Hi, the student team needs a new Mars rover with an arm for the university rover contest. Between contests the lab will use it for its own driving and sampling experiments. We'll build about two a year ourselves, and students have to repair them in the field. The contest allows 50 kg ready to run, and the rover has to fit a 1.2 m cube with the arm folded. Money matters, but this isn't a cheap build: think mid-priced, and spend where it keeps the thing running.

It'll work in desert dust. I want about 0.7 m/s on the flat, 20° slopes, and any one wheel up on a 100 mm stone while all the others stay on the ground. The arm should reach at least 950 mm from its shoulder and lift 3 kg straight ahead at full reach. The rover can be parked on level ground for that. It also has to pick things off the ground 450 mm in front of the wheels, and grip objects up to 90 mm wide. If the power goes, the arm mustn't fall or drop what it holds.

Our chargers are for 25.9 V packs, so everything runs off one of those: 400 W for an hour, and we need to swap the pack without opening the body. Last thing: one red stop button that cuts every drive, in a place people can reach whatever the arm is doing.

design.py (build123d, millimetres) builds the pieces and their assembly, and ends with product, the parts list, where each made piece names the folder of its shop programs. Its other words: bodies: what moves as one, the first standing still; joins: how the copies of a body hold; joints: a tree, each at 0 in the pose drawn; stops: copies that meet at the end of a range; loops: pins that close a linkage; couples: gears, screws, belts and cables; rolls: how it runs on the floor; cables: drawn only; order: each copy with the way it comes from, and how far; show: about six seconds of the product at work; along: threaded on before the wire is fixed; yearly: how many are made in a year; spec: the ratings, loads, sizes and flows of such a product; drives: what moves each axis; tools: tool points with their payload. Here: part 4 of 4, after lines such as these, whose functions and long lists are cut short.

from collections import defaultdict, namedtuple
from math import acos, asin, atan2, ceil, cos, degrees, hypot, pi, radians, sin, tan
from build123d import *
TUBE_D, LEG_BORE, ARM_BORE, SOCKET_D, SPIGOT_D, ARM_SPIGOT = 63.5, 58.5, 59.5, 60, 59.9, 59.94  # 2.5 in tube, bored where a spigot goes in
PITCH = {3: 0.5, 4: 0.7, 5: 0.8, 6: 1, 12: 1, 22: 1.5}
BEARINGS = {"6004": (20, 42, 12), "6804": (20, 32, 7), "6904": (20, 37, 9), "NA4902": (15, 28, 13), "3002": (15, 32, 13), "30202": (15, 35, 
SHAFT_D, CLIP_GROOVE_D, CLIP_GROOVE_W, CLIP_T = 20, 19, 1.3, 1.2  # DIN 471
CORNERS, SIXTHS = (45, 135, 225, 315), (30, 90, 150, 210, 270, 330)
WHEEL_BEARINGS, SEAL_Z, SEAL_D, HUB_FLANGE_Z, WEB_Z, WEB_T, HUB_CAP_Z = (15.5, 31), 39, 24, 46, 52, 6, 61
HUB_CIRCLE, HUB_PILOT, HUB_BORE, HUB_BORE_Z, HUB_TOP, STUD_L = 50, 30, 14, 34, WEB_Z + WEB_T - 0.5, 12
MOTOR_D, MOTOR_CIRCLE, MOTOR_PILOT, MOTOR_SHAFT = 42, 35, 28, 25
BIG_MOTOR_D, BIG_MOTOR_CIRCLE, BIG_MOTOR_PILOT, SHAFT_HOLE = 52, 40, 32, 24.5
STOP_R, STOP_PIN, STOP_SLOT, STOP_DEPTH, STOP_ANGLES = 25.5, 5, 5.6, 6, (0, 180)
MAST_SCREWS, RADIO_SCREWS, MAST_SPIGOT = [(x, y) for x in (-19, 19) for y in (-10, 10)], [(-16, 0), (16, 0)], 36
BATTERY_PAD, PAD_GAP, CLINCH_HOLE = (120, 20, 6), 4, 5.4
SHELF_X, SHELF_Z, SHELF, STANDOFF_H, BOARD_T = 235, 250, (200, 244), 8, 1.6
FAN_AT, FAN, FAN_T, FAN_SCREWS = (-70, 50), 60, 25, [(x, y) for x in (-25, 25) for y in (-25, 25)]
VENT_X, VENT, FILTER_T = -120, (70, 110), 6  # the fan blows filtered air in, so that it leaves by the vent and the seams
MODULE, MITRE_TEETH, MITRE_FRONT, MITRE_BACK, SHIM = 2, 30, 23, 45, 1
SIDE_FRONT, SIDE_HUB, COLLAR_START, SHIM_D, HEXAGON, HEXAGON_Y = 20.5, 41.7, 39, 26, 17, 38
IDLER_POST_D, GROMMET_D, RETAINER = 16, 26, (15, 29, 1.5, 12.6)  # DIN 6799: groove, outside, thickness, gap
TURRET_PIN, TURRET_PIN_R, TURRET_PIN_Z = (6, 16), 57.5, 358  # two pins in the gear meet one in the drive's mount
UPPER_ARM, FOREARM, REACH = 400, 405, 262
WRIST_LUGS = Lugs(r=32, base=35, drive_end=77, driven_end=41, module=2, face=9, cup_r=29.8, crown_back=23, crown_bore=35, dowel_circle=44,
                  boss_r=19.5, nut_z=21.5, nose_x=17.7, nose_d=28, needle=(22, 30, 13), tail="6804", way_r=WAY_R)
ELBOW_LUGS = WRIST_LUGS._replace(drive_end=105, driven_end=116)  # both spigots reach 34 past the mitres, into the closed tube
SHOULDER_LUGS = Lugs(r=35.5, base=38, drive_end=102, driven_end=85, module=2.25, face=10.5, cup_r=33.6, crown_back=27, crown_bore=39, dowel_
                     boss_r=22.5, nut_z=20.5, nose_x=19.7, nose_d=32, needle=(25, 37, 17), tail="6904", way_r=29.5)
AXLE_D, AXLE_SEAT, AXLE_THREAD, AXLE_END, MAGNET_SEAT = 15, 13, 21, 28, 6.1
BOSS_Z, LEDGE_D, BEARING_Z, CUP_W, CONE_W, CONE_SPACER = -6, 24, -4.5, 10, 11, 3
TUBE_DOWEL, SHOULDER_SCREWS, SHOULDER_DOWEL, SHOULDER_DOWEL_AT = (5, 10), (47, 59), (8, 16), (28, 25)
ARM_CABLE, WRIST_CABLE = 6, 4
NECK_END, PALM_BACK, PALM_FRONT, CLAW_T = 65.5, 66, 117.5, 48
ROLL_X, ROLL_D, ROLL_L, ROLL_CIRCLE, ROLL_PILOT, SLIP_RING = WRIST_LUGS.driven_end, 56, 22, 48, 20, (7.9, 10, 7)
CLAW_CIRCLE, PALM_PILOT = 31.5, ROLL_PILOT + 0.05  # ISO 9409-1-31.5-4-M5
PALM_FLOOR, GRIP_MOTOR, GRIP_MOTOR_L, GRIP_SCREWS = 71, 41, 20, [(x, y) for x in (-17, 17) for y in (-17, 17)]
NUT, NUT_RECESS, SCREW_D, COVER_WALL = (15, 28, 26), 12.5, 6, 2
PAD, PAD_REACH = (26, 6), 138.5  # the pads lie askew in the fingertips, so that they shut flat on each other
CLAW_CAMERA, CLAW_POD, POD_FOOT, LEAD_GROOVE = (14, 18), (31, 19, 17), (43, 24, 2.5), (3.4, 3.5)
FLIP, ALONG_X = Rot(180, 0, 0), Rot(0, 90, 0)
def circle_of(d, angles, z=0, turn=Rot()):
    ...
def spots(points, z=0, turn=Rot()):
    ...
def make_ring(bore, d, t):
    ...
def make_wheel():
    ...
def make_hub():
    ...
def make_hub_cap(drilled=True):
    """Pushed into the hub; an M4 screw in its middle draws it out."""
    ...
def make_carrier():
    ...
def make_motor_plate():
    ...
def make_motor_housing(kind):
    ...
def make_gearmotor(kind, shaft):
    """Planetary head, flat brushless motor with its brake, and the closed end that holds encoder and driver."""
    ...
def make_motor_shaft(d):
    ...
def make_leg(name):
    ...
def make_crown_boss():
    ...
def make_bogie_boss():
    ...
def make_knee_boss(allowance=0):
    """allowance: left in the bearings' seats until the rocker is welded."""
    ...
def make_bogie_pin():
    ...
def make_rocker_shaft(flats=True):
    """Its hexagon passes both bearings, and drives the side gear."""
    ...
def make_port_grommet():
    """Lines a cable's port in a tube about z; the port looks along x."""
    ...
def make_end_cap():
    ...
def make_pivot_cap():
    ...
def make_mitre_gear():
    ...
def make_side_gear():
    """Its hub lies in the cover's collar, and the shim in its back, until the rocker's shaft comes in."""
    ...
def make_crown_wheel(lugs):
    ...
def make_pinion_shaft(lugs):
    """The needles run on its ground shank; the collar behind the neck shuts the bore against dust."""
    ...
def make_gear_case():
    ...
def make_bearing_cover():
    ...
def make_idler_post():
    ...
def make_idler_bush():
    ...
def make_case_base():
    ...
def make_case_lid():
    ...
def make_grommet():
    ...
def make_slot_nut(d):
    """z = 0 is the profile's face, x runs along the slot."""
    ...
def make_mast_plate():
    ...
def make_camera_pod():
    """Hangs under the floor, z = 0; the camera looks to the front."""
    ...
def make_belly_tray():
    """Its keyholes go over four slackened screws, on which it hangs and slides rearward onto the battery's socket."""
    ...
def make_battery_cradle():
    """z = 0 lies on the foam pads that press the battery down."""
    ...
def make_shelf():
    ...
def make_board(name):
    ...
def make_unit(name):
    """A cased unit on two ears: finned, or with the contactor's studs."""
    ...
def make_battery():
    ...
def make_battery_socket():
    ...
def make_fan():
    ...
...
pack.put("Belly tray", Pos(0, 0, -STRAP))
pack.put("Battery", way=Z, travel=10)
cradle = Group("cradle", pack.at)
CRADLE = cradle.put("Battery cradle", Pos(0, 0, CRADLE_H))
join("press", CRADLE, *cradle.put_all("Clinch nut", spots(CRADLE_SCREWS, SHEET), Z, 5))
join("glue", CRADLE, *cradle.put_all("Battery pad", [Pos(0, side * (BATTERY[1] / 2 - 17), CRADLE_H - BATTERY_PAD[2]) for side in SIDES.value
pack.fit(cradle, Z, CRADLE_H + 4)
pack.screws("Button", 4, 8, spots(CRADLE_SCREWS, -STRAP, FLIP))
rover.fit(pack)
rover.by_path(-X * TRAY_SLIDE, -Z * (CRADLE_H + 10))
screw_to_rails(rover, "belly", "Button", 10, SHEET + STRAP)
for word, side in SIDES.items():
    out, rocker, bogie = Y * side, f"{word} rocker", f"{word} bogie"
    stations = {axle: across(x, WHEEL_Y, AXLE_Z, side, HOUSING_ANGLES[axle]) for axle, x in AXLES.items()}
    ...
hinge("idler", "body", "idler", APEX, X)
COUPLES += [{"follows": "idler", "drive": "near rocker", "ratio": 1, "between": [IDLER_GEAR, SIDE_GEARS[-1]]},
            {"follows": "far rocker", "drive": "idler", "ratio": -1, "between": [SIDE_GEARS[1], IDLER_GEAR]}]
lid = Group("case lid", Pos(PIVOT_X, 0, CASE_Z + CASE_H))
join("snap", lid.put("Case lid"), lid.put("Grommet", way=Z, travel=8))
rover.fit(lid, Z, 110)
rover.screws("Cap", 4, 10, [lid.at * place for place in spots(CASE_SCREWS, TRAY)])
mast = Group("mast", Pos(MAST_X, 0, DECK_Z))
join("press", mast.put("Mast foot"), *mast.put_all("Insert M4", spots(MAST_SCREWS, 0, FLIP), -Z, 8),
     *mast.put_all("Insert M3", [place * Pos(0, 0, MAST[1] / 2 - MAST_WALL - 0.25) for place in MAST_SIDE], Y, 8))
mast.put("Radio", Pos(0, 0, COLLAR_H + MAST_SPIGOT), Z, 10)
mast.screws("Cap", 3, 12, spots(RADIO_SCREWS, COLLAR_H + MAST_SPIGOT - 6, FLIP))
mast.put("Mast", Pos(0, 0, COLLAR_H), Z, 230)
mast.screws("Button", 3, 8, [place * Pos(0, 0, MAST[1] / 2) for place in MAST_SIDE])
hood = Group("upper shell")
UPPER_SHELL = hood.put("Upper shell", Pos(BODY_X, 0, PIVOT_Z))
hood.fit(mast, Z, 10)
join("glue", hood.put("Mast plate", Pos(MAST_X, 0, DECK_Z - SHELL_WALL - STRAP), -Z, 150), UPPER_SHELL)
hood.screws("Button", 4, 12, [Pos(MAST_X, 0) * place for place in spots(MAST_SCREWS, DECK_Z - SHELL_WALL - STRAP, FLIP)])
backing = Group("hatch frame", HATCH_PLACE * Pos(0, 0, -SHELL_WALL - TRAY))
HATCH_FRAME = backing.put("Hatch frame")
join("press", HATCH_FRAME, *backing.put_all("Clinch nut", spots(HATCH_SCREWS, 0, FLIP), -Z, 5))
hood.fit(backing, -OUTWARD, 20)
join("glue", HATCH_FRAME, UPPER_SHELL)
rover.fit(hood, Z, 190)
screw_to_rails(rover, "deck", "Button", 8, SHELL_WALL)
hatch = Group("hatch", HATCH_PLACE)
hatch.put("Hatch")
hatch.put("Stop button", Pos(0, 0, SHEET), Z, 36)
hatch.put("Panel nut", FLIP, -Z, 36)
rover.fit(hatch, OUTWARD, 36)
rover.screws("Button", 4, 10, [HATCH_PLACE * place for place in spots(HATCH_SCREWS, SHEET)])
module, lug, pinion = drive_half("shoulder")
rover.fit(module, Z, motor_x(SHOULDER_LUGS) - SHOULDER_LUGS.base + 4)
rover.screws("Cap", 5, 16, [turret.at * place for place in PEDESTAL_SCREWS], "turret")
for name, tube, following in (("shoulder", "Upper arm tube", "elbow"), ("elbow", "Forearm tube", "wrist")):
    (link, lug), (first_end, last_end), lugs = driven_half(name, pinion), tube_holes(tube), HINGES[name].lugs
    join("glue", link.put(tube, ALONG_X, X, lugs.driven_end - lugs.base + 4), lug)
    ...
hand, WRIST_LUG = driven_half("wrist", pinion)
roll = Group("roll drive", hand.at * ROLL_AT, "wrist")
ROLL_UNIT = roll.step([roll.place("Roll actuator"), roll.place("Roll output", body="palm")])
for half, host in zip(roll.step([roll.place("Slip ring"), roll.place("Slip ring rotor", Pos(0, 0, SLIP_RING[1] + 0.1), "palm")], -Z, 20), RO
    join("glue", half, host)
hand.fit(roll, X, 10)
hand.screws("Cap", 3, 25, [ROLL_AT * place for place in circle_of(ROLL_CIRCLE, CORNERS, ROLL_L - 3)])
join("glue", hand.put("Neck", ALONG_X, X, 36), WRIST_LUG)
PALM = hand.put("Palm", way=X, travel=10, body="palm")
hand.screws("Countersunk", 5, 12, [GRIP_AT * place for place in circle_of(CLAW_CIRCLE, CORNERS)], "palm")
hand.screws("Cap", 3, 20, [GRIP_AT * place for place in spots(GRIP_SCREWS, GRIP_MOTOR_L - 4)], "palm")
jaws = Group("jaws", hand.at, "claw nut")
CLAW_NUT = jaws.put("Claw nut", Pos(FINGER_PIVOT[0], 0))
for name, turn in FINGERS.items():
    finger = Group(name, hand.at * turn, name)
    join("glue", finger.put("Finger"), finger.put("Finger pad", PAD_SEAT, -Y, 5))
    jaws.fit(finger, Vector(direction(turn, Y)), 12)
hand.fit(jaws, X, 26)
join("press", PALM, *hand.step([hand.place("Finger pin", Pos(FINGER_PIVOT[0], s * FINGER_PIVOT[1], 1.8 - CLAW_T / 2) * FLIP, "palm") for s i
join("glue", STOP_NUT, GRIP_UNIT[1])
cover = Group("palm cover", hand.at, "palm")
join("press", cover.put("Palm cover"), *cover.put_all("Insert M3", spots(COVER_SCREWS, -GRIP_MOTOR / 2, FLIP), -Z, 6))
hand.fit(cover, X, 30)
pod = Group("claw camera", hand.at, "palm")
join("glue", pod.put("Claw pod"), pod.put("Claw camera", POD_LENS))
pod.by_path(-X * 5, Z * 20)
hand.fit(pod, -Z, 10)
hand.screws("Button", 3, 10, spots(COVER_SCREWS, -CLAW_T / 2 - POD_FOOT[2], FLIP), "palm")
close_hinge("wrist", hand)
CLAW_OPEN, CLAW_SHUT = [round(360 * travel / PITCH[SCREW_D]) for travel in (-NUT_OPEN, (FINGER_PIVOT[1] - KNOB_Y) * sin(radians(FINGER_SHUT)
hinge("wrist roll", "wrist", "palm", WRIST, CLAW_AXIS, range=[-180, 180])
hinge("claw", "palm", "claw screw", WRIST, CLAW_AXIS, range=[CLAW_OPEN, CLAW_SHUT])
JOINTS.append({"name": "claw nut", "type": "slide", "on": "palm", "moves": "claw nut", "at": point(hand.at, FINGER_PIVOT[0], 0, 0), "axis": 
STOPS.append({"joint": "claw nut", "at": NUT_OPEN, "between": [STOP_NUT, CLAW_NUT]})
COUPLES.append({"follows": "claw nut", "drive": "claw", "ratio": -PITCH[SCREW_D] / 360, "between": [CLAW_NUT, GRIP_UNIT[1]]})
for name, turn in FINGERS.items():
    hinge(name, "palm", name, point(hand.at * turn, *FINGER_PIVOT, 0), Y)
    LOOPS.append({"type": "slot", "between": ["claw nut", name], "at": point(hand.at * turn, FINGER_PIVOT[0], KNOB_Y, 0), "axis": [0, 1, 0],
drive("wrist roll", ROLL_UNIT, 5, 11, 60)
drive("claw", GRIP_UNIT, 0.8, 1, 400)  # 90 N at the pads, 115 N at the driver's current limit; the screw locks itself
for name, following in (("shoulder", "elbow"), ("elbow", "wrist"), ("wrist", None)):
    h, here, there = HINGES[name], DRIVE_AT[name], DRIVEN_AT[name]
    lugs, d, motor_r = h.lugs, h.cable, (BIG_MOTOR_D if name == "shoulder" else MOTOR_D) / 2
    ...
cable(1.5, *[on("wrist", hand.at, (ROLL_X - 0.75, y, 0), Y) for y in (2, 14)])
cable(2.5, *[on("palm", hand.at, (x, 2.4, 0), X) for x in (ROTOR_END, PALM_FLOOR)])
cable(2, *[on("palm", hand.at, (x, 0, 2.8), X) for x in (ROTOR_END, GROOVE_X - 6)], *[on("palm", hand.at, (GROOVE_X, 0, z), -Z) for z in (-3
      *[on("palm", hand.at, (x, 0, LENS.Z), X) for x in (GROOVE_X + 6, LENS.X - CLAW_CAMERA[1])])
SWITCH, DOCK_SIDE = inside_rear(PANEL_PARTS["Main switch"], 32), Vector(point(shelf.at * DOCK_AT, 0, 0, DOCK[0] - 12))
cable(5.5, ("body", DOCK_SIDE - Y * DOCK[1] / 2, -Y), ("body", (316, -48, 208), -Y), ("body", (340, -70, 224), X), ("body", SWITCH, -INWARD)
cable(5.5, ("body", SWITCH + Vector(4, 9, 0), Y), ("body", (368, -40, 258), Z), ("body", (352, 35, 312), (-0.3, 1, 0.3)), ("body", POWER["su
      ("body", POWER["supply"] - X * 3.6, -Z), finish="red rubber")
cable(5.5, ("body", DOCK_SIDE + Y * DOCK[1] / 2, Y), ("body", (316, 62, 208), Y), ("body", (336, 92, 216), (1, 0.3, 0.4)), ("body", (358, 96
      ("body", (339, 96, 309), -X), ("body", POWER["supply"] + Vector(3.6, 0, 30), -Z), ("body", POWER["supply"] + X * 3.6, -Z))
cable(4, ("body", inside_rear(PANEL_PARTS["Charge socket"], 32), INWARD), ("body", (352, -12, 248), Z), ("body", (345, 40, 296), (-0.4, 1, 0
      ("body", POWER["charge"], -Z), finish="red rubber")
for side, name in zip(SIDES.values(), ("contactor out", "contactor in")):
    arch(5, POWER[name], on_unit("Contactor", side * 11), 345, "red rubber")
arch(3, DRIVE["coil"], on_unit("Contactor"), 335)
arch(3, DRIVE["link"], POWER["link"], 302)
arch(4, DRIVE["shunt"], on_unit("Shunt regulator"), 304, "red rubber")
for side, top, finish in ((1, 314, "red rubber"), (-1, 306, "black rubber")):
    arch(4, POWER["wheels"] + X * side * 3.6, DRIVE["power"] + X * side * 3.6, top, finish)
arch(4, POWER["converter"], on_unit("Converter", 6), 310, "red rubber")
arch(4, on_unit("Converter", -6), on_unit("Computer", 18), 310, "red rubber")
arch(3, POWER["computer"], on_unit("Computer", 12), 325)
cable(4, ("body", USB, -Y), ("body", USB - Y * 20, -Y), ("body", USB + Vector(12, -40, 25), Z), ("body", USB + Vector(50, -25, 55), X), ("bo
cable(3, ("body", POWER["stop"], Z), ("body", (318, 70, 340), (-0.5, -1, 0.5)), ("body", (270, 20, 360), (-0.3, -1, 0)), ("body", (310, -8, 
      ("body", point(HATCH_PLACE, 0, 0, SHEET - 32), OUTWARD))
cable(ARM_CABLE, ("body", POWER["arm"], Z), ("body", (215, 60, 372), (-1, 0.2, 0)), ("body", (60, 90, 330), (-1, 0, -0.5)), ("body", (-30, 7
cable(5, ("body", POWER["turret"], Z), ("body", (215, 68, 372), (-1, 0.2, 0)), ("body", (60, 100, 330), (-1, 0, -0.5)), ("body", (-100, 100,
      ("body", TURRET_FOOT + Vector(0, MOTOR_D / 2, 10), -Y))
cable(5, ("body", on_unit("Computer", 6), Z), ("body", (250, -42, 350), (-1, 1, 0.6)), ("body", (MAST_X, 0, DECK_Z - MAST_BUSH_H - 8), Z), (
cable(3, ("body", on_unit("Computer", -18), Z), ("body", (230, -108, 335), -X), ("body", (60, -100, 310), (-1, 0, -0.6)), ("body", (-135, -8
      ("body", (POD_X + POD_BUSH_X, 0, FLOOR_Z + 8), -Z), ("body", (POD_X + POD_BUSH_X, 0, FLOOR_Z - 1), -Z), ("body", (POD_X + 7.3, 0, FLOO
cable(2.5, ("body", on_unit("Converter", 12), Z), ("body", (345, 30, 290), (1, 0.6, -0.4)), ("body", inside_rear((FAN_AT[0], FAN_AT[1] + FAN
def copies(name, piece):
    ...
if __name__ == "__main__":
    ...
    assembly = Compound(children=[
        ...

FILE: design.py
        *copies("Mast plate", make_mast_plate()),  # Mast plate
        *copies("Camera pod", make_camera_pod()),  # Camera pod
        *copies("Belly tray", make_belly_tray()),  # Belly tray
        *copies("Battery cradle", make_battery_cradle()),  # Battery cradle
        *copies("Electronics shelf", make_shelf()),  # Electronics shelf
        *copies("Air filter", make_pad(*VENT, FILTER_T)),  # Air filter
        *copies("Battery pad", make_pad(*BATTERY_PAD)),  # Battery pad
        *copies("Drive board", make_board("Drive board")),  # Drive board
        *copies("Power board", make_board("Power board")),  # Power board
        *copies("Gear case", make_gear_case()),  # Gear case
        *copies("Case base", make_case_base()),  # Case base
        *copies("Case lid", make_case_lid()),  # Case lid
        *copies("Bearing cover", make_bearing_cover()),  # Bearing cover
        *copies("Idler post", make_idler_post()),  # Idler post
        *copies("Rocker shaft", make_rocker_shaft()),  # Rocker shaft
        *copies("Crown boss", make_crown_boss()),  # Crown boss
        *copies("Knee boss", make_knee_boss()),  # Knee boss
        *copies("Knee stub", make_leg("Knee stub")),  # Knee stub
        *copies("Front leg", make_leg("Front leg")),  # Front leg
        *copies("Rear leg", make_leg("Rear leg")),  # Rear leg
        *copies("Bogie leg", make_leg("Bogie leg")),  # Bogie leg
        *copies("Bogie boss", make_bogie_boss()),  # Bogie boss
        *copies("Bogie pin", make_bogie_pin()),  # Bogie pin
        *copies("Long motor housing", make_motor_housing("Long")),  # Long motor housing
        *copies("Short motor housing", make_motor_housing("Short")),  # Short motor housing
        *copies("End cap", make_end_cap()),  # End cap
        *copies("Pivot cap", make_pivot_cap()),  # Pivot cap
        *copies("Wheel", make_wheel()),  # Wheel
        *copies("Hub", make_hub()),  # Hub
        *copies("Hub cap", make_hub_cap()),  # Hub cap
        *copies("Bearing carrier", make_carrier()),  # Bearing carrier
        *copies("Motor plate", make_motor_plate()),  # Motor plate
        *copies("Arm plate", make_arm_plate()),  # Arm plate
        *copies("Turret housing", make_turret_housing()),  # Turret housing
        *copies("Pedestal", make_pedestal()),  # Pedestal
        *copies("Felt ring", make_felt_ring()),  # Felt ring
        *copies("Turret gear", make_turret_gear()),  # Turret gear
        *copies("Turret pinion", make_turret_pinion()),  # Turret pinion
        *copies("Turret mount", make_turret_mount()),  # Turret mount
        *copies("Shoulder drive lug", make_drive_lug(SHOULDER_LUGS)),  # Shoulder drive lug
        *copies("Elbow drive lug", make_drive_lug(ELBOW_LUGS)),  # Elbow drive lug
        *copies("Wrist drive lug", make_drive_lug(WRIST_LUGS)),  # Wrist drive lug
        *copies("Shoulder bearing spacer", make_bearing_spacer(SHOULDER_LUGS)),  # Shoulder bearing spacer
        *copies("Elbow bearing spacer", make_bearing_spacer(ELBOW_LUGS)),  # Elbow bearing spacer
        *copies("Wrist bearing spacer", make_bearing_spacer(WRIST_LUGS)),  # Wrist bearing spacer
        *copies("Shoulder lug", make_driven_lug(SHOULDER_LUGS)),  # Shoulder lug
        *copies("Elbow lug", make_driven_lug(ELBOW_LUGS)),  # Elbow lug
        *copies("Wrist lug", make_driven_lug(WRIST_LUGS)),  # Wrist lug
        *copies("Upper arm tube", make_arm_tube("Upper arm tube")),  # Upper arm tube
        *copies("Forearm tube", make_arm_tube("Forearm tube")),  # Forearm tube
        *copies("Hinge axle", make_hinge_axle()),  # Hinge axle
        *copies("Shoulder gear guard", make_gear_guard(SHOULDER_LUGS)),  # Shoulder gear guard
        *copies("Shoulder gear seal", make_gear_seal(SHOULDER_LUGS)),  # Shoulder gear seal
        *copies("Gear guard", make_gear_guard(WRIST_LUGS)),  # Gear guard
        *copies("Gear seal", make_gear_seal(WRIST_LUGS)),  # Gear seal
        *copies("Cable liner", make_cable_liner()),  # Cable liner
        *copies("Encoder board", make_encoder_board()),  # Encoder board
        *copies("Encoder cap", make_encoder_cap()),  # Encoder cap
        *copies("Neck", make_neck()),  # Neck
        *copies("Palm", make_palm()),  # Palm
        *copies("Palm cover", make_palm_cover()),  # Palm cover
        *copies("Claw pod", make_claw_pod()),  # Claw pod
        *copies("Claw nut", make_claw_nut()),  # Claw nut
        *copies("Finger", make_finger()),  # Finger
        *copies("Finger pad", make_pad(PAD[0], CLAW_T, PAD[1])),  # Finger pad
        *copies("Weld elbow", make_leg("Weld elbow")),  # Weld elbow
        *copies("Wheel gearmotor", make_gearmotor("Wheel", 8)),  # Wheel gearmotor
        *copies("Wheel motor shaft", make_motor_shaft(8)),  # Wheel motor shaft
        *copies("Turret gearmotor", make_gearmotor("Turret", 8)),  # Turret gearmotor
        *copies("Turret motor shaft", make_motor_shaft(8)),  # Turret motor shaft
        *copies("Shoulder gearmotor", make_gearmotor("Shoulder", 12)),  # Shoulder gearmotor
        *copies("Shoulder motor shaft", make_motor_shaft(12)),  # Shoulder motor shaft
        *copies("Elbow gearmotor", make_gearmotor("Elbow", 12)),  # Elbow gearmotor
        *copies("Elbow motor shaft", make_motor_shaft(12)),  # Elbow motor shaft
        *copies("Wrist gearmotor", make_gearmotor("Wrist", 12)),  # Wrist gearmotor
        *copies("Wrist motor shaft", make_motor_shaft(12)),  # Wrist motor shaft
        *copies("Roll actuator", make_roll_actuator()),  # Roll actuator
        *copies("Roll output", make_roll_output()),  # Roll output
        *copies("Slip ring", make_pin(*SLIP_RING[:2])),  # Slip ring
        *copies("Slip ring rotor", make_pin(*SLIP_RING[::2])),  # Slip ring rotor
        *copies("Grip actuator", make_grip_actuator()),  # Grip actuator
        *copies("Grip spindle", make_grip_spindle()),  # Grip spindle
        *copies("Mitre gear", make_mitre_gear()),  # Mitre gear
        *copies("Side gear", make_side_gear()),  # Side gear
        *copies("Shoulder crown wheel", make_crown_wheel(SHOULDER_LUGS)),  # Shoulder crown wheel
        *copies("Shoulder pinion shaft", make_pinion_shaft(SHOULDER_LUGS)),  # Shoulder pinion shaft
        *copies("Crown wheel", make_crown_wheel(WRIST_LUGS)),  # Crown wheel
        *copies("Elbow pinion shaft", make_pinion_shaft(ELBOW_LUGS)),  # Elbow pinion shaft
        *copies("Wrist pinion shaft", make_pinion_shaft(WRIST_LUGS)),  # Wrist pinion shaft
        *copies("Bearing 6004 outer", make_bearing_ring("6004", True)),  # Bearing 6004 outer
        *copies("Bearing 6004 inner", make_bearing_ring("6004", False)),  # Bearing 6004 inner
        *copies("Bearing 6804 outer", make_bearing_ring("6804", True)),  # Bearing 6804 outer
        *copies("Bearing 6804 inner", make_bearing_ring("6804", False)),  # Bearing 6804 inner
        *copies("Bearing 6904 outer", make_bearing_ring("6904", True)),  # Bearing 6904 outer
        *copies("Bearing 6904 inner", make_bearing_ring("6904", False)),  # Bearing 6904 inner
        *copies("Bearing NA4902 outer", make_bearing_ring("NA4902", True)),  # Bearing NA4902 outer
        *copies("Bearing NA4902 inner", make_bearing_ring("NA4902", False)),  # Bearing NA4902 inner
        *copies("Bearing 30202 outer", make_taper_ring(True)),  # Bearing 30202 outer
        *copies("Bearing 30202 inner", make_taper_ring(False)),  # Bearing 30202 inner
        *copies("Bearing 3002 outer", make_bearing_ring("3002", True)),  # Bearing 3002 outer
        *copies("Bearing 3002 inner", make_bearing_ring("3002", False)),  # Bearing 3002 inner
        *copies("Bearing 6815 outer", make_bearing_ring("6815", True)),  # Bearing 6815 outer
        *copies("Bearing 6815 inner", make_bearing_ring("6815", False)),  # Bearing 6815 inner
        *copies("Shoulder needle bearing", make_needle_bearing(SHOULDER_LUGS)),  # Shoulder needle bearing
        *copies("Needle bearing", make_needle_bearing(WRIST_LUGS)),  # Needle bearing
        *copies("Idler bush", make_idler_bush()),  # Idler bush
        *copies("Lip seal", make_ring(SEAL_D, BEARINGS["6804"][1], 4)),  # Lip seal
        *copies("Shim", make_ring(SHAFT_D + 0.1, SHIM_D, SHIM)),  # Shim
        *copies("Cone spacer", make_ring(AXLE_D + 0.1, 22, CONE_SPACER)),  # Cone spacer
        *copies("Retaining washer", make_circlip(*RETAINER)),  # Retaining washer
        *copies("Circlip 20", make_circlip(CLIP_GROOVE_D, 24)),  # Circlip 20
        *copies("Circlip 32", make_bore_clip(32)),  # Circlip 32
        *copies("Circlip 35", make_bore_clip(35)),  # Circlip 35
        *copies("Circlip 37", make_bore_clip(37)),  # Circlip 37
        *copies("Stop pin", make_pin(STOP_PIN, 12)),  # Stop pin
        *copies("Crown dowel", make_pin(4, 10)),  # Crown dowel
        *copies("Turret pin", make_pin(*TURRET_PIN)),  # Turret pin
        *copies("Shoulder dowel", make_pin(*SHOULDER_DOWEL)),  # Shoulder dowel
        *copies("Tube dowel", make_socket_pin(*TUBE_DOWEL, 3, 5)),  # Tube dowel
        *copies("Finger pin", make_socket_pin(5, 40, 3, 6)),  # Finger pin
        *copies("Cap O-ring", make_o_ring(LEG_BORE)),  # Cap O-ring
        *copies("Hub O-ring", make_o_ring(HUB_BORE)),  # Hub O-ring
        *copies("Axle nut", make_nut(12, 18, 6)),  # Axle nut
        *copies("Stop nut", make_nut(SCREW_D, 10, 3)),  # Stop nut
        *copies("Encoder magnet", make_pin(6, 2.5)),  # Encoder magnet
        *copies("Washer M5", make_ring(5.3, 10, 1)),  # Washer M5
        *copies("Insert M3", make_insert(3, 4)),  # Insert M3
        *copies("Insert M4", make_insert(4, 6)),  # Insert M4
        *copies("Standoff", make_ring(3, 4.2, STANDOFF_H)),  # Standoff
        *copies("Clinch nut", make_clinch_nut()),  # Clinch nut
        *copies("Slot nut M4", make_slot_nut(4)),  # Slot nut M4
        *copies("Slot nut M5", make_slot_nut(5)),  # Slot nut M5
        *copies("Grommet", make_grommet()),  # Grommet
        *copies("Port grommet", make_port_grommet()),  # Port grommet
        *copies("Cable grommet 6", make_cable_grommet(ARM_CABLE)),  # Cable grommet 6
        *copies("Cable grommet 4", make_cable_grommet(WRIST_CABLE)),  # Cable grommet 4
        *copies("Battery", make_battery()),  # Battery
        *copies("Battery socket", make_battery_socket()),  # Battery socket
        *copies("Contactor", make_unit("Contactor")),  # Contactor
        *copies("Shunt regulator", make_unit("Shunt regulator")),  # Shunt regulator
        *copies("Converter", make_unit("Converter")),  # Converter
        *copies("Computer", make_unit("Computer")),  # Computer
        *copies("Radio", make_radio()),  # Radio
        *copies("Camera", make_camera()),  # Camera
        *copies("Claw camera", make_camera(*CLAW_CAMERA)),  # Claw camera
        *copies("Fan", make_fan()),  # Fan
        *copies("Fan filter", make_fan_filter()),  # Fan filter
        *copies("Stop button", make_panel_part(40, 28)),  # Stop button
        *copies("Main switch", make_panel_part(24, 18)),  # Main switch
        *copies("Charge socket", make_panel_part(26, 14)),  # Charge socket
        *copies("Panel nut", make_nut(22, 27, 5)),  # Panel nut
        *copies("Button screw M3x8", make_screw("Button", 3, 8)),  # Button screw M3x8
        *copies("Button screw M3x10", make_screw("Button", 3, 10)),  # Button screw M3x10
        *copies("Button screw M4x8", make_screw("Button", 4, 8)),  # Button screw M4x8
        *copies("Button screw M4x10", make_screw("Button", 4, 10)),  # Button screw M4x10
        *copies("Button screw M4x12", make_screw("Button", 4, 12)),  # Button screw M4x12
        *copies("Button screw M4x16", make_screw("Button", 4, 16)),  # Button screw M4x16
        *copies("Button screw M5x8", make_screw("Button", 5, 8)),  # Button screw M5x8
        *copies("Button screw M5x10", make_screw("Button", 5, 10)),  # Button screw M5x10
        *copies("Button screw M5x12", make_screw("Button", 5, 12)),  # Button screw M5x12
        *copies("Cap screw M3x6", make_screw("Cap", 3, 6)),  # Cap screw M3x6
        *copies("Cap screw M3x12", make_screw("Cap", 3, 12)),  # Cap screw M3x12
        *copies("Cap screw M3x20", make_screw("Cap", 3, 20)),  # Cap screw M3x20
        *copies("Cap screw M3x25", make_screw("Cap", 3, 25)),  # Cap screw M3x25
        *copies("Cap screw M4x8", make_screw("Cap", 4, 8)),  # Cap screw M4x8
        *copies("Cap screw M4x10", make_screw("Cap", 4, 10)),  # Cap screw M4x10
        *copies("Cap screw M4x12", make_screw("Cap", 4, 12)),  # Cap screw M4x12
        *copies("Cap screw M4x14", make_screw("Cap", 4, 14)),  # Cap screw M4x14
        *copies("Cap screw M5x10", make_screw("Cap", 5, 10)),  # Cap screw M5x10
        *copies("Cap screw M5x12", make_screw("Cap", 5, 12)),  # Cap screw M5x12
        *copies("Cap screw M5x16", make_screw("Cap", 5, 16)),  # Cap screw M5x16
        *copies("Cap screw M5x25", make_screw("Cap", 5, 25)),  # Cap screw M5x25
        *copies("Countersunk screw M3x10", make_screw("Countersunk", 3, 10)),  # Countersunk screw M3x10
        *copies("Countersunk screw M4x12", make_screw("Countersunk", 4, 12)),  # Countersunk screw M4x12
        *copies("Countersunk screw M4x16", make_screw("Countersunk", 4, 16)),  # Countersunk screw M4x16
        *copies("Countersunk screw M5x12", make_screw("Countersunk", 5, 12)),  # Countersunk screw M5x12
    ])


def made(name, material, finish, **more):
    return {name: {"folder": name.lower().replace(" ", "_"), "material": material, "finish": finish, **more}}


def bought(name, what, grams=None, finish=None, **more):
    return {name: {"bought": what, **({"grams": grams, "finish": finish} if grams else {}), **more}}


def thread(male, d, start, end):
    return {"male": male, "d": d, "pitch": PITCH[d], "from": [0, 0, start], "to": [0, 0, end]}


def tapped_holes(d, depth, places):
    return [{"male": False, "d": d, "pitch": PITCH[d], "from": point(place, 0, 0, 0), "to": point(place, 0, 0, -depth)} for place in places]


WHITE, WHITE_PAINT, BLACK, ANODISED, BRIGHT = "#ececec plastic", "#ececec paint", "#2a2a2c plastic", "#2a2a2c anodised", "polished aluminium"
PANEL_THREAD = [thread(True, 22, 0, -14)]
WHEEL_MOTOR = "flat brushless gear motor 24 V 50 W, planetary gearbox 42 mm 45:1, 4 N m, peak 10, with power-off brake, encoder and CAN driver"
TURRET_GEARMOTOR = "brushless gear motor 24 V 30 W, planetary gearbox 42 mm 230:1, 7.5 N m, peak 11, with brake, multi-turn encoder and CAN driver"
SHOULDER_GEARMOTOR = "brushless gear motor 24 V 60 W, planetary gearbox 52 mm 439:1, 30 N m, peak 45, with brake, encoder and CAN driver"
ELBOW_MOTOR = "brushless gear motor 24 V 30 W, planetary gearbox 42 mm 439:1, 15 N m, peak 22, with brake, encoder and CAN driver"
WRIST_MOTOR = "brushless gear motor 24 V 30 W, planetary gearbox 42 mm 156:1, 7.5 N m, peak 11, with brake, encoder and CAN driver"
# Neck and palm are too short for stock actuators: these two are built to order round frameless motors
ROLL_MOTOR = "flat hollow-shaft actuator 24 V 15 W, strain wave 100:1, 5 N m, peak 11, with encoder and CAN driver"
GRIP_ACTUATOR = "flat gear motor 24 V 10 W, 100:1, 0.8 N m, peak 1, with M6 lead screw, encoder and CAN driver"
CAPSULE = "capsule slip ring 7.9 mm, 8 ways of 1 A"
GEAR_STEEL = "case-hardening steel 18CrNiMo7-6"

product = {
    "name": "Student Mars rover with arm",
    "yearly": 2,
    "pieces": {
        **made("Long rail", "aluminium 6063-T6", "aluminium"),
        **made("Cross rail", "aluminium 6063-T6", "aluminium"),
        **made("Post", "aluminium 6063-T6", "aluminium"),
        **made("Side plate", "aluminium 6061-T6", "aluminium"),
        **made("Rocker housing", "aluminium 6061-T6", WHITE_PAINT),
        **made("Lower shell", "aluminium 5052-H32", WHITE_PAINT),
        **made("Upper shell", "ASA", WHITE),
        **made("Hatch", "aluminium 5052-H32", WHITE_PAINT),
        **made("Hatch frame", "aluminium 5052-H32", "aluminium"),
        **made("Mast", "PA12", WHITE),
        **made("Mast foot", "PA12", WHITE),
        **made("Mast plate", "aluminium 5052-H32", "aluminium"),
        **made("Camera pod", "PA12", BLACK),
        **made("Belly tray", "aluminium 5052-H32", ANODISED),
        **made("Battery cradle", "aluminium 5052-H32", "aluminium"),
        **made("Electronics shelf", "aluminium 5052-H32", "aluminium"),
        **made("Air filter", "foam", BLACK),
        **made("Battery pad", "foam", BLACK),
        **made("Drive board", "FR4", "green plastic"),
        **made("Power board", "FR4", "green plastic"),
        **made("Gear case", "aluminium 6061-T6", "aluminium"),
        **made("Case base", "aluminium 6061-T6", "aluminium"),
        **made("Case lid", "aluminium 5052-H32", "aluminium"),
        **made("Bearing cover", "aluminium 6061-T6", "aluminium"),
        **made("Idler post", "steel C45", "blackened steel"),
        **made("Rocker shaft", "alloy steel 42CrMo4", "zinc steel"),
        **made("Crown boss", "aluminium 6061-T6", BRIGHT),
        **made("Knee boss", "aluminium 6061-T6", BRIGHT),
        **made("Knee stub", "aluminium 6061-T6", BRIGHT),
        **made("Front leg", "aluminium 6061-T6", BRIGHT),
        **made("Rear leg", "aluminium 6061-T6", BRIGHT),
        **made("Bogie leg", "aluminium 6061-T6", BRIGHT),
        **made("Bogie boss", "aluminium 6061-T6", BRIGHT),
        **made("Bogie pin", "alloy steel 42CrMo4", "zinc steel"),
        **made("Long motor housing", "aluminium 6061-T6", BRIGHT),
        **made("Short motor housing", "aluminium 6061-T6", BRIGHT),
        **made("End cap", "aluminium 6061-T6", BRIGHT),
        **made("Pivot cap", "aluminium 6061-T6", BRIGHT),
        **made("Wheel", "PA12", WHITE),
        **made("Hub", "aluminium 7075-T6", "aluminium"),
        **made("Hub cap", "aluminium 6061-T6", "aluminium"),
        **made("Bearing carrier", "aluminium 6061-T6", "aluminium"),
        **made("Motor plate", "aluminium 6061-T6", "aluminium"),
        **made("Arm plate", "aluminium 6061-T6", "aluminium"),
        **made("Turret housing", "aluminium 6061-T6", "aluminium"),
        **made("Pedestal", "aluminium 6061-T6", "#4a4b4d anodised"),
        **made("Felt ring", "felt", "grey felt"),
        **made("Turret gear", "aluminium 7075-T6", "aluminium"),
        **made("Turret pinion", "steel C45", "blackened steel"),
        **made("Turret mount", "aluminium 6061-T6", "aluminium"),
        **made("Shoulder drive lug", "aluminium 6061-T6", ANODISED),
        **made("Elbow drive lug", "aluminium 6061-T6", ANODISED),
        **made("Wrist drive lug", "aluminium 6061-T6", ANODISED),
        **made("Shoulder bearing spacer", "aluminium 6061-T6", "aluminium"),
        **made("Elbow bearing spacer", "aluminium 6061-T6", "aluminium"),
        **made("Wrist bearing spacer", "aluminium 6061-T6", "aluminium"),
        **made("Shoulder lug", "aluminium 6061-T6", ANODISED),
        **made("Elbow lug", "aluminium 6061-T6", ANODISED),
        **made("Wrist lug", "aluminium 6061-T6", ANODISED),
        **made("Upper arm tube", "aluminium 6061-T6", BRIGHT),
        **made("Forearm tube", "aluminium 6061-T6", BRIGHT),
        **made("Hinge axle", "aluminium 7075-T6", ANODISED),
        **made("Shoulder gear guard", "PA12", BLACK),
        **made("Shoulder gear seal", "felt", "grey felt"),
        **made("Gear guard", "PA12", BLACK),
        **made("Gear seal", "felt", "grey felt"),
        **made("Cable liner", "PA12", BLACK),
        **made("Encoder board", "FR4", "green plastic"),
        **made("Encoder cap", "PA12", BLACK),
        **made("Neck", "aluminium 6061-T6", BRIGHT),
        **made("Palm", "aluminium 6061-T6", ANODISED),
        **made("Palm cover", "PA12", BLACK),
        **made("Claw pod", "PA12", BLACK),
        **made("Claw nut", "phosphor bronze", "bronze"),
        **made("Finger", "PA12", BLACK),
        **made("Finger pad", "rubber NBR", "black rubber"),
        **bought("Weld elbow", "weld elbow 63.5 x 2.5, radius 50.8, 75 degrees", material="aluminium 6061-T6", finish=BRIGHT, grams=86),  # sawn from a 90 degree elbow
        **bought("Wheel gearmotor", WHEEL_MOTOR, 620, "steel", threads=tapped_holes(4, 8, circle_of(MOTOR_CIRCLE, CORNERS))),
        **bought("Wheel motor shaft", WHEEL_MOTOR, 30, "steel"),
        **bought("Turret gearmotor", TURRET_GEARMOTOR, 620, "steel", threads=tapped_holes(4, 8, circle_of(MOTOR_CIRCLE, CORNERS))),
        **bought("Turret motor shaft", TURRET_GEARMOTOR, 30, "steel"),
        **bought("Shoulder gearmotor", SHOULDER_GEARMOTOR, 1350, "steel", threads=tapped_holes(5, 8, circle_of(BIG_MOTOR_CIRCLE, CORNERS))),
        **bought("Shoulder motor shaft", SHOULDER_GEARMOTOR, 46, "steel"),
        **bought("Elbow gearmotor", ELBOW_MOTOR, 750, "steel", threads=tapped_holes(4, 8, circle_of(MOTOR_CIRCLE, CORNERS))),
        **bought("Elbow motor shaft", ELBOW_MOTOR, 46, "steel"),
        **bought("Wrist gearmotor", WRIST_MOTOR, 580, "steel", threads=tapped_holes(4, 8, circle_of(MOTOR_CIRCLE, CORNERS))),
        **bought("Wrist motor shaft", WRIST_MOTOR, 46, "steel"),
        **bought("Roll actuator", ROLL_MOTOR, 190, "aluminium"),
        **bought("Roll output", ROLL_MOTOR, 70, "steel", threads=tapped_holes(5, 9, circle_of(CLAW_CIRCLE, CORNERS, PALM_BACK - ROLL_X))),
        **bought("Slip ring", CAPSULE, 2, "steel"),
        **bought("Slip ring rotor", CAPSULE, 1, "steel"),
        **bought("Grip actuator", GRIP_ACTUATOR, 130, "steel"),
        **bought("Grip spindle", GRIP_ACTUATOR, 21, "steel", threads=[thread(True, SCREW_D, GRIP_MOTOR_L, SPINDLE_END)]),
        **bought("Mitre gear", "mitre gear module 2, 30 teeth, bore 20, hardened", 243, "steel", material="steel C45"),
        **bought("Side gear", "mitre gear module 2, 30 teeth, bore broached to hexagon 17, hardened", 290, "steel", material="steel C45"),
        # The bevel sets are no stock items: a gear shop cuts, hardens and grinds them to this drawing
        **bought("Shoulder crown wheel", "crown wheel module 2.25, 27 teeth, case-hardened to 58 HRC, of a 12:27 bevel set", 186, "steel", material=GEAR_STEEL),
        **bought("Shoulder pinion shaft", "bevel pinion shaft module 2.25, 12 teeth, case-hardened to 58 HRC, of a 12:27 bevel set", 305, "steel", material=GEAR_STEEL),
        **bought("Crown wheel", "crown wheel module 2, 27 teeth, case-hardened to 58 HRC, of a 12:27 bevel set", 117, "steel", material=GEAR_STEEL),
        **bought("Elbow pinion shaft", "long bevel pinion shaft module 2, 12 teeth, case-hardened to 58 HRC, of a 12:27 bevel set", 225, "steel", material=GEAR_STEEL),
        **bought("Wrist pinion shaft", "bevel pinion shaft module 2, 12 teeth, case-hardened to 58 HRC, of a 12:27 bevel set", 142, "steel", material=GEAR_STEEL),
        **bought("Bearing 6004 outer", "BEARING 6004"),
        **bought("Bearing 6004 inner", "BEARING 6004"),
        **bought("Bearing 6804 outer", "BEARING 6804"),
        **bought("Bearing 6804 inner", "BEARING 6804"),
        **bought("Bearing 6904 outer", "ball bearing 6904-2RS, 20 x 37 x 9", 23, "steel"),
        **bought("Bearing 6904 inner", "ball bearing 6904-2RS, 20 x 37 x 9", 14, "steel"),
        **bought("Bearing NA4902 outer", "needle roller bearing NA4902-2RS, 15 x 28 x 13", 22, "steel"),
        **bought("Bearing NA4902 inner", "needle roller bearing NA4902-2RS, 15 x 28 x 13", 13, "steel"),
        **bought("Bearing 30202 outer", "tapered roller bearing 30202, 15 x 35 x 11.75", 20, "steel"),
        **bought("Bearing 30202 inner", "tapered roller bearing 30202, 15 x 35 x 11.75", 33, "steel"),
        **bought("Bearing 3002 outer", "double-row angular ball bearing 3002-2RS, 15 x 32 x 13", 32, "steel"),
        **bought("Bearing 3002 inner", "double-row angular ball bearing 3002-2RS, 15 x 32 x 13", 16, "steel"),
        **bought("Bearing 6815 outer", "ball bearing 6815-2RS, 75 x 95 x 10", 90, "steel"),
        **bought("Bearing 6815 inner", "ball bearing 6815-2RS, 75 x 95 x 10", 60, "steel"),
        **bought("Shoulder needle bearing", "needle roller bearing RNA4904, 25 x 37 x 17", 53, "steel"),
        **bought("Needle bearing", "needle roller bearing RNA4903, 22 x 30 x 13", 22, "steel"),
        **bought("Idler bush", "sintered bronze flanged bush 16 x 20 x 22", 19, "bronze", material="sintered bronze"),
        **bought("Lip seal", "shaft lip seal G 24 x 32 x 4, NBR", 3, "black rubber", material="rubber NBR"),
        **bought("Shim", "shim ring DIN 988 20 x 26 x 1", 2, "steel"),
        **bought("Cone spacer", "hardened spacer ring 15 x 22 x 3", 4.7, "steel"),
        **bought("Retaining washer", "retaining washer DIN 6799 15", 4, "blackened steel", material="spring steel"),
        **bought("Circlip 20", "circlip DIN 471 20 x 1.2", 1.5, "blackened steel", material="spring steel"),
        **bought("Circlip 32", "circlip DIN 472 32 x 1.2", 2.5, "blackened steel", material="spring steel"),
        **bought("Circlip 35", "circlip DIN 472 35 x 1.5", 4, "blackened steel", material="spring steel"),
        **bought("Circlip 37", "circlip DIN 472 37 x 1.5", 4.2, "blackened steel", material="spring steel"),
        **bought("Stop pin", "hardened dowel pin ISO 8734 5 x 12", 1.8, "steel", material="bearing steel 100Cr6"),
        **bought("Crown dowel", "ISO2338 4x10"),
        **bought("Turret pin", "ISO2338 6x16"),
        **bought("Shoulder dowel", "ISO2338 8x16"),
        **bought("Tube dowel", "hardened pull dowel DIN 7979 D 5 x 10, tapped M3", 1.2, "steel", material="bearing steel 100Cr6"),
        **bought("Finger pin", "hardened pull dowel DIN 7979 D 5 x 40, tapped M3", 5.8, "steel", material="bearing steel 100Cr6"),
        **bought("Cap O-ring", "O-ring 54 x 2, NBR", 0.7, "black rubber", material="rubber NBR"),
        **bought("Hub O-ring", "O-ring 10.5 x 2, NBR", 0.15, "black rubber", material="rubber NBR"),
        **bought("Axle nut", "ISO4035 M12x1"),
        **bought("Stop nut", "ISO4035 M6"),
        **bought("Encoder magnet", "MAGNET 6x2.5"),
        **bought("Washer M5", "ISO7089 M5"),
        **bought("Insert M3", "INSERT M3x4"),
        **bought("Insert M4", "INSERT M4x6"),
        **bought("Standoff", "STANDOFF M3x8"),
        **bought("Clinch nut", "CLINCH M4"),
        **bought("Slot nut M4", "T-slot nut M4 for slot 6", 2.4, "zinc steel", threads=[thread(False, 4, -0.6, -5.2)]),
        **bought("Slot nut M5", "T-slot nut M5 for slot 6", 2.2, "zinc steel", threads=[thread(False, 5, -0.6, -5.2)]),
        **bought("Grommet", "rubber grommet 20 x 26", 3, "black rubber", material="rubber"),
        **bought("Port grommet", "rubber grommet 16 x 20", 1.3, "black rubber", material="rubber"),
        **bought("Cable grommet 6", "slit rubber grommet 6 x 10", 0.5, "black rubber", material="rubber"),
        **bought("Cable grommet 4", "slit rubber grommet 4 x 10", 0.6, "black rubber", material="rubber"),
        **bought("Battery", "lithium-ion battery pack 25.9 V 20 Ah with protection board (BMS), thermistor and 50 A fuse", 3400, "blue plastic"),
        **bought("Battery socket", "floating blade connector, 2 poles, 60 A", 35, BLACK),
        **bought("Contactor", "DC contactor 60 A, coil 24 V 3 W", 190, BLACK),

        **bought("Shunt regulator", "shunt regulator with braking resistor, clamps at 31 V, 200 W for 10 s", 120, "aluminium"),
        **bought("Converter", "DC-DC converter 24 V to 12 V and 5 V, 60 W", 130, "aluminium"),
        **bought("Computer", "single-board computer 12 V 15 W with CAN, video input and inertial unit, in a finned case", 240, "aluminium"),
        **bought("Radio", "5 GHz radio with antenna and satellite receiver, 12 V 6 W", 180, "grey plastic", threads=tapped_holes(3, 8, spots(RADIO_SCREWS, 0, FLIP))),
        **bought("Camera", "USB camera module with wide lens, 5 V 1 W", 18, BLACK),
        **bought("Claw camera", "analogue camera module 14 x 14, 5 to 30 V 1 W", 4, BLACK),
        **bought("Fan", "fan 60 x 25, 12 V 2 W", 55, BLACK, threads=tapped_holes(4, FAN_T, spots(FAN_SCREWS, 0, FLIP))),  # its corner holes are tapped on fitting
        **bought("Fan filter", "fan filter 60 x 60 x 6, plastic grid with fleece", 8, BLACK),
        **bought("Stop button", "emergency stop button 22 mm, latching, normally closed, 24 V 3 A", 45, "red plastic", threads=PANEL_THREAD),
        **bought("Main switch", "battery main switch 22 mm, 48 V 60 A", 60, BLACK, threads=PANEL_THREAD),
        **bought("Charge socket", "charging socket 22 mm with cap, 30 V 10 A", 35, BLACK, threads=PANEL_THREAD),
        **bought("Panel nut", "panel nut M22 x 1.5", 4, BLACK, threads=[thread(False, 22, 0, 5)]),
        **{name: {"bought": f"{SCREW_STANDARDS[kind]} M{d}x{length}"} for name, (kind, d, length) in SCREWS.items()},
    },
    "bodies": BODIES,
    "joins": JOINS,
    "joints": JOINTS,
    "stops": STOPS,
    "loops": LOOPS,
    "couples": COUPLES,
    "drives": DRIVES,
    # The rover tips about its knees: with 3 kg at full forward reach it works parked on level ground only, its balance still to be tested; it drives with the arm folded.
    "tools": [{"on": PALM, "at": point(hand.at, REACH, 0, 0), "payload_kg": 3}],
    "rolls": {"along": [-1, 0, 0], "wheels": TYRES},
    # Pack rail, 25.9 V, 50 A: battery with its own fuse, on its socket; 6 mm2 plus through the main switch, 6 mm2 minus direct, to the power board and its fuses.
    #   The charge socket, for a 3 A charger, reaches this rail through a 5 A fuse and a diode: its pins are dead.
    # Stop loop, 25.9 V, fused 3 A: through the stop button. It alone feeds the contactor's coil and all brakes, so no turning motor can hold a brake open.
    #   The drive board switches the return of the coil and of the wheels' brakes. A latch there drops both when the loop opens or the watchdog runs out,
    #   and stays off until the operator resets it; a second output parks the wheels while the arm works.
    # Motor rail, 25.9 V, 45 A: through the contactor. A shunt regulator takes the braking energy that the pack refuses; the drive board measures the rail.
    #   Wheels, fused 30 A and 5 A each: six 4.5 mm cables (2 x 0.75 power, 4 x 0.14 brake and CAN) through shafts and legs, to the drivers in the motors.
    #   Arm, fused 15 A: a 5 mm cable to the turret's drive; a 6 mm cable (2 x 1.5, loop, CAN, video) to shoulder, elbow and wrist; a 4 mm cable on to roll and slip ring.
    #   Each drive has its own driver and encoder, and up to the wrist its brake; the three hinge encoders reach their drives by 2 mm leads.
    # 12 V, 4 A, from the converter: computer, fan, and the radio and satellite receiver by their network cable.
    # 5 V, 1 A, from the computer's USB: belly camera; a second USB cable reaches the drive board's controller. The claw's camera hangs on the arm's rail.
    # Plugs (no two of different use fit each other), the ties that hold the cables to the rails, the sleeves in the pins and shafts,
    # and each wheel cable's service loop are not drawn
    "cables": CABLES,
    "order": rover.steps,
    "show": [
        {"move": {"shoulder": 25, "elbow": 45, "wrist": -20, "claw": CLAW_OPEN}, "seconds": 1},
        {"move": {"roll": 400}, "seconds": 1.5},
        {"move": {"shoulder": -38, "elbow": 45, "wrist": -10, "wrist roll": 90}, "seconds": 1.5},
        {"move": {"claw": CLAW_SHUT}, "seconds": 0.6},
        {"move": {"shoulder": 10, "elbow": 80, "wrist": -30}, "seconds": 1.2},
        {"move": {"turret": 90, "wrist roll": 0}, "seconds": 1.2},
        {"move": {"claw": CLAW_OPEN}, "seconds": 0.6},
    ],
    "spec": {"grams": 47000, "size": [1092, 950, 852], "volts": 25.9, "watts": 400, "run_hours": 1},
}
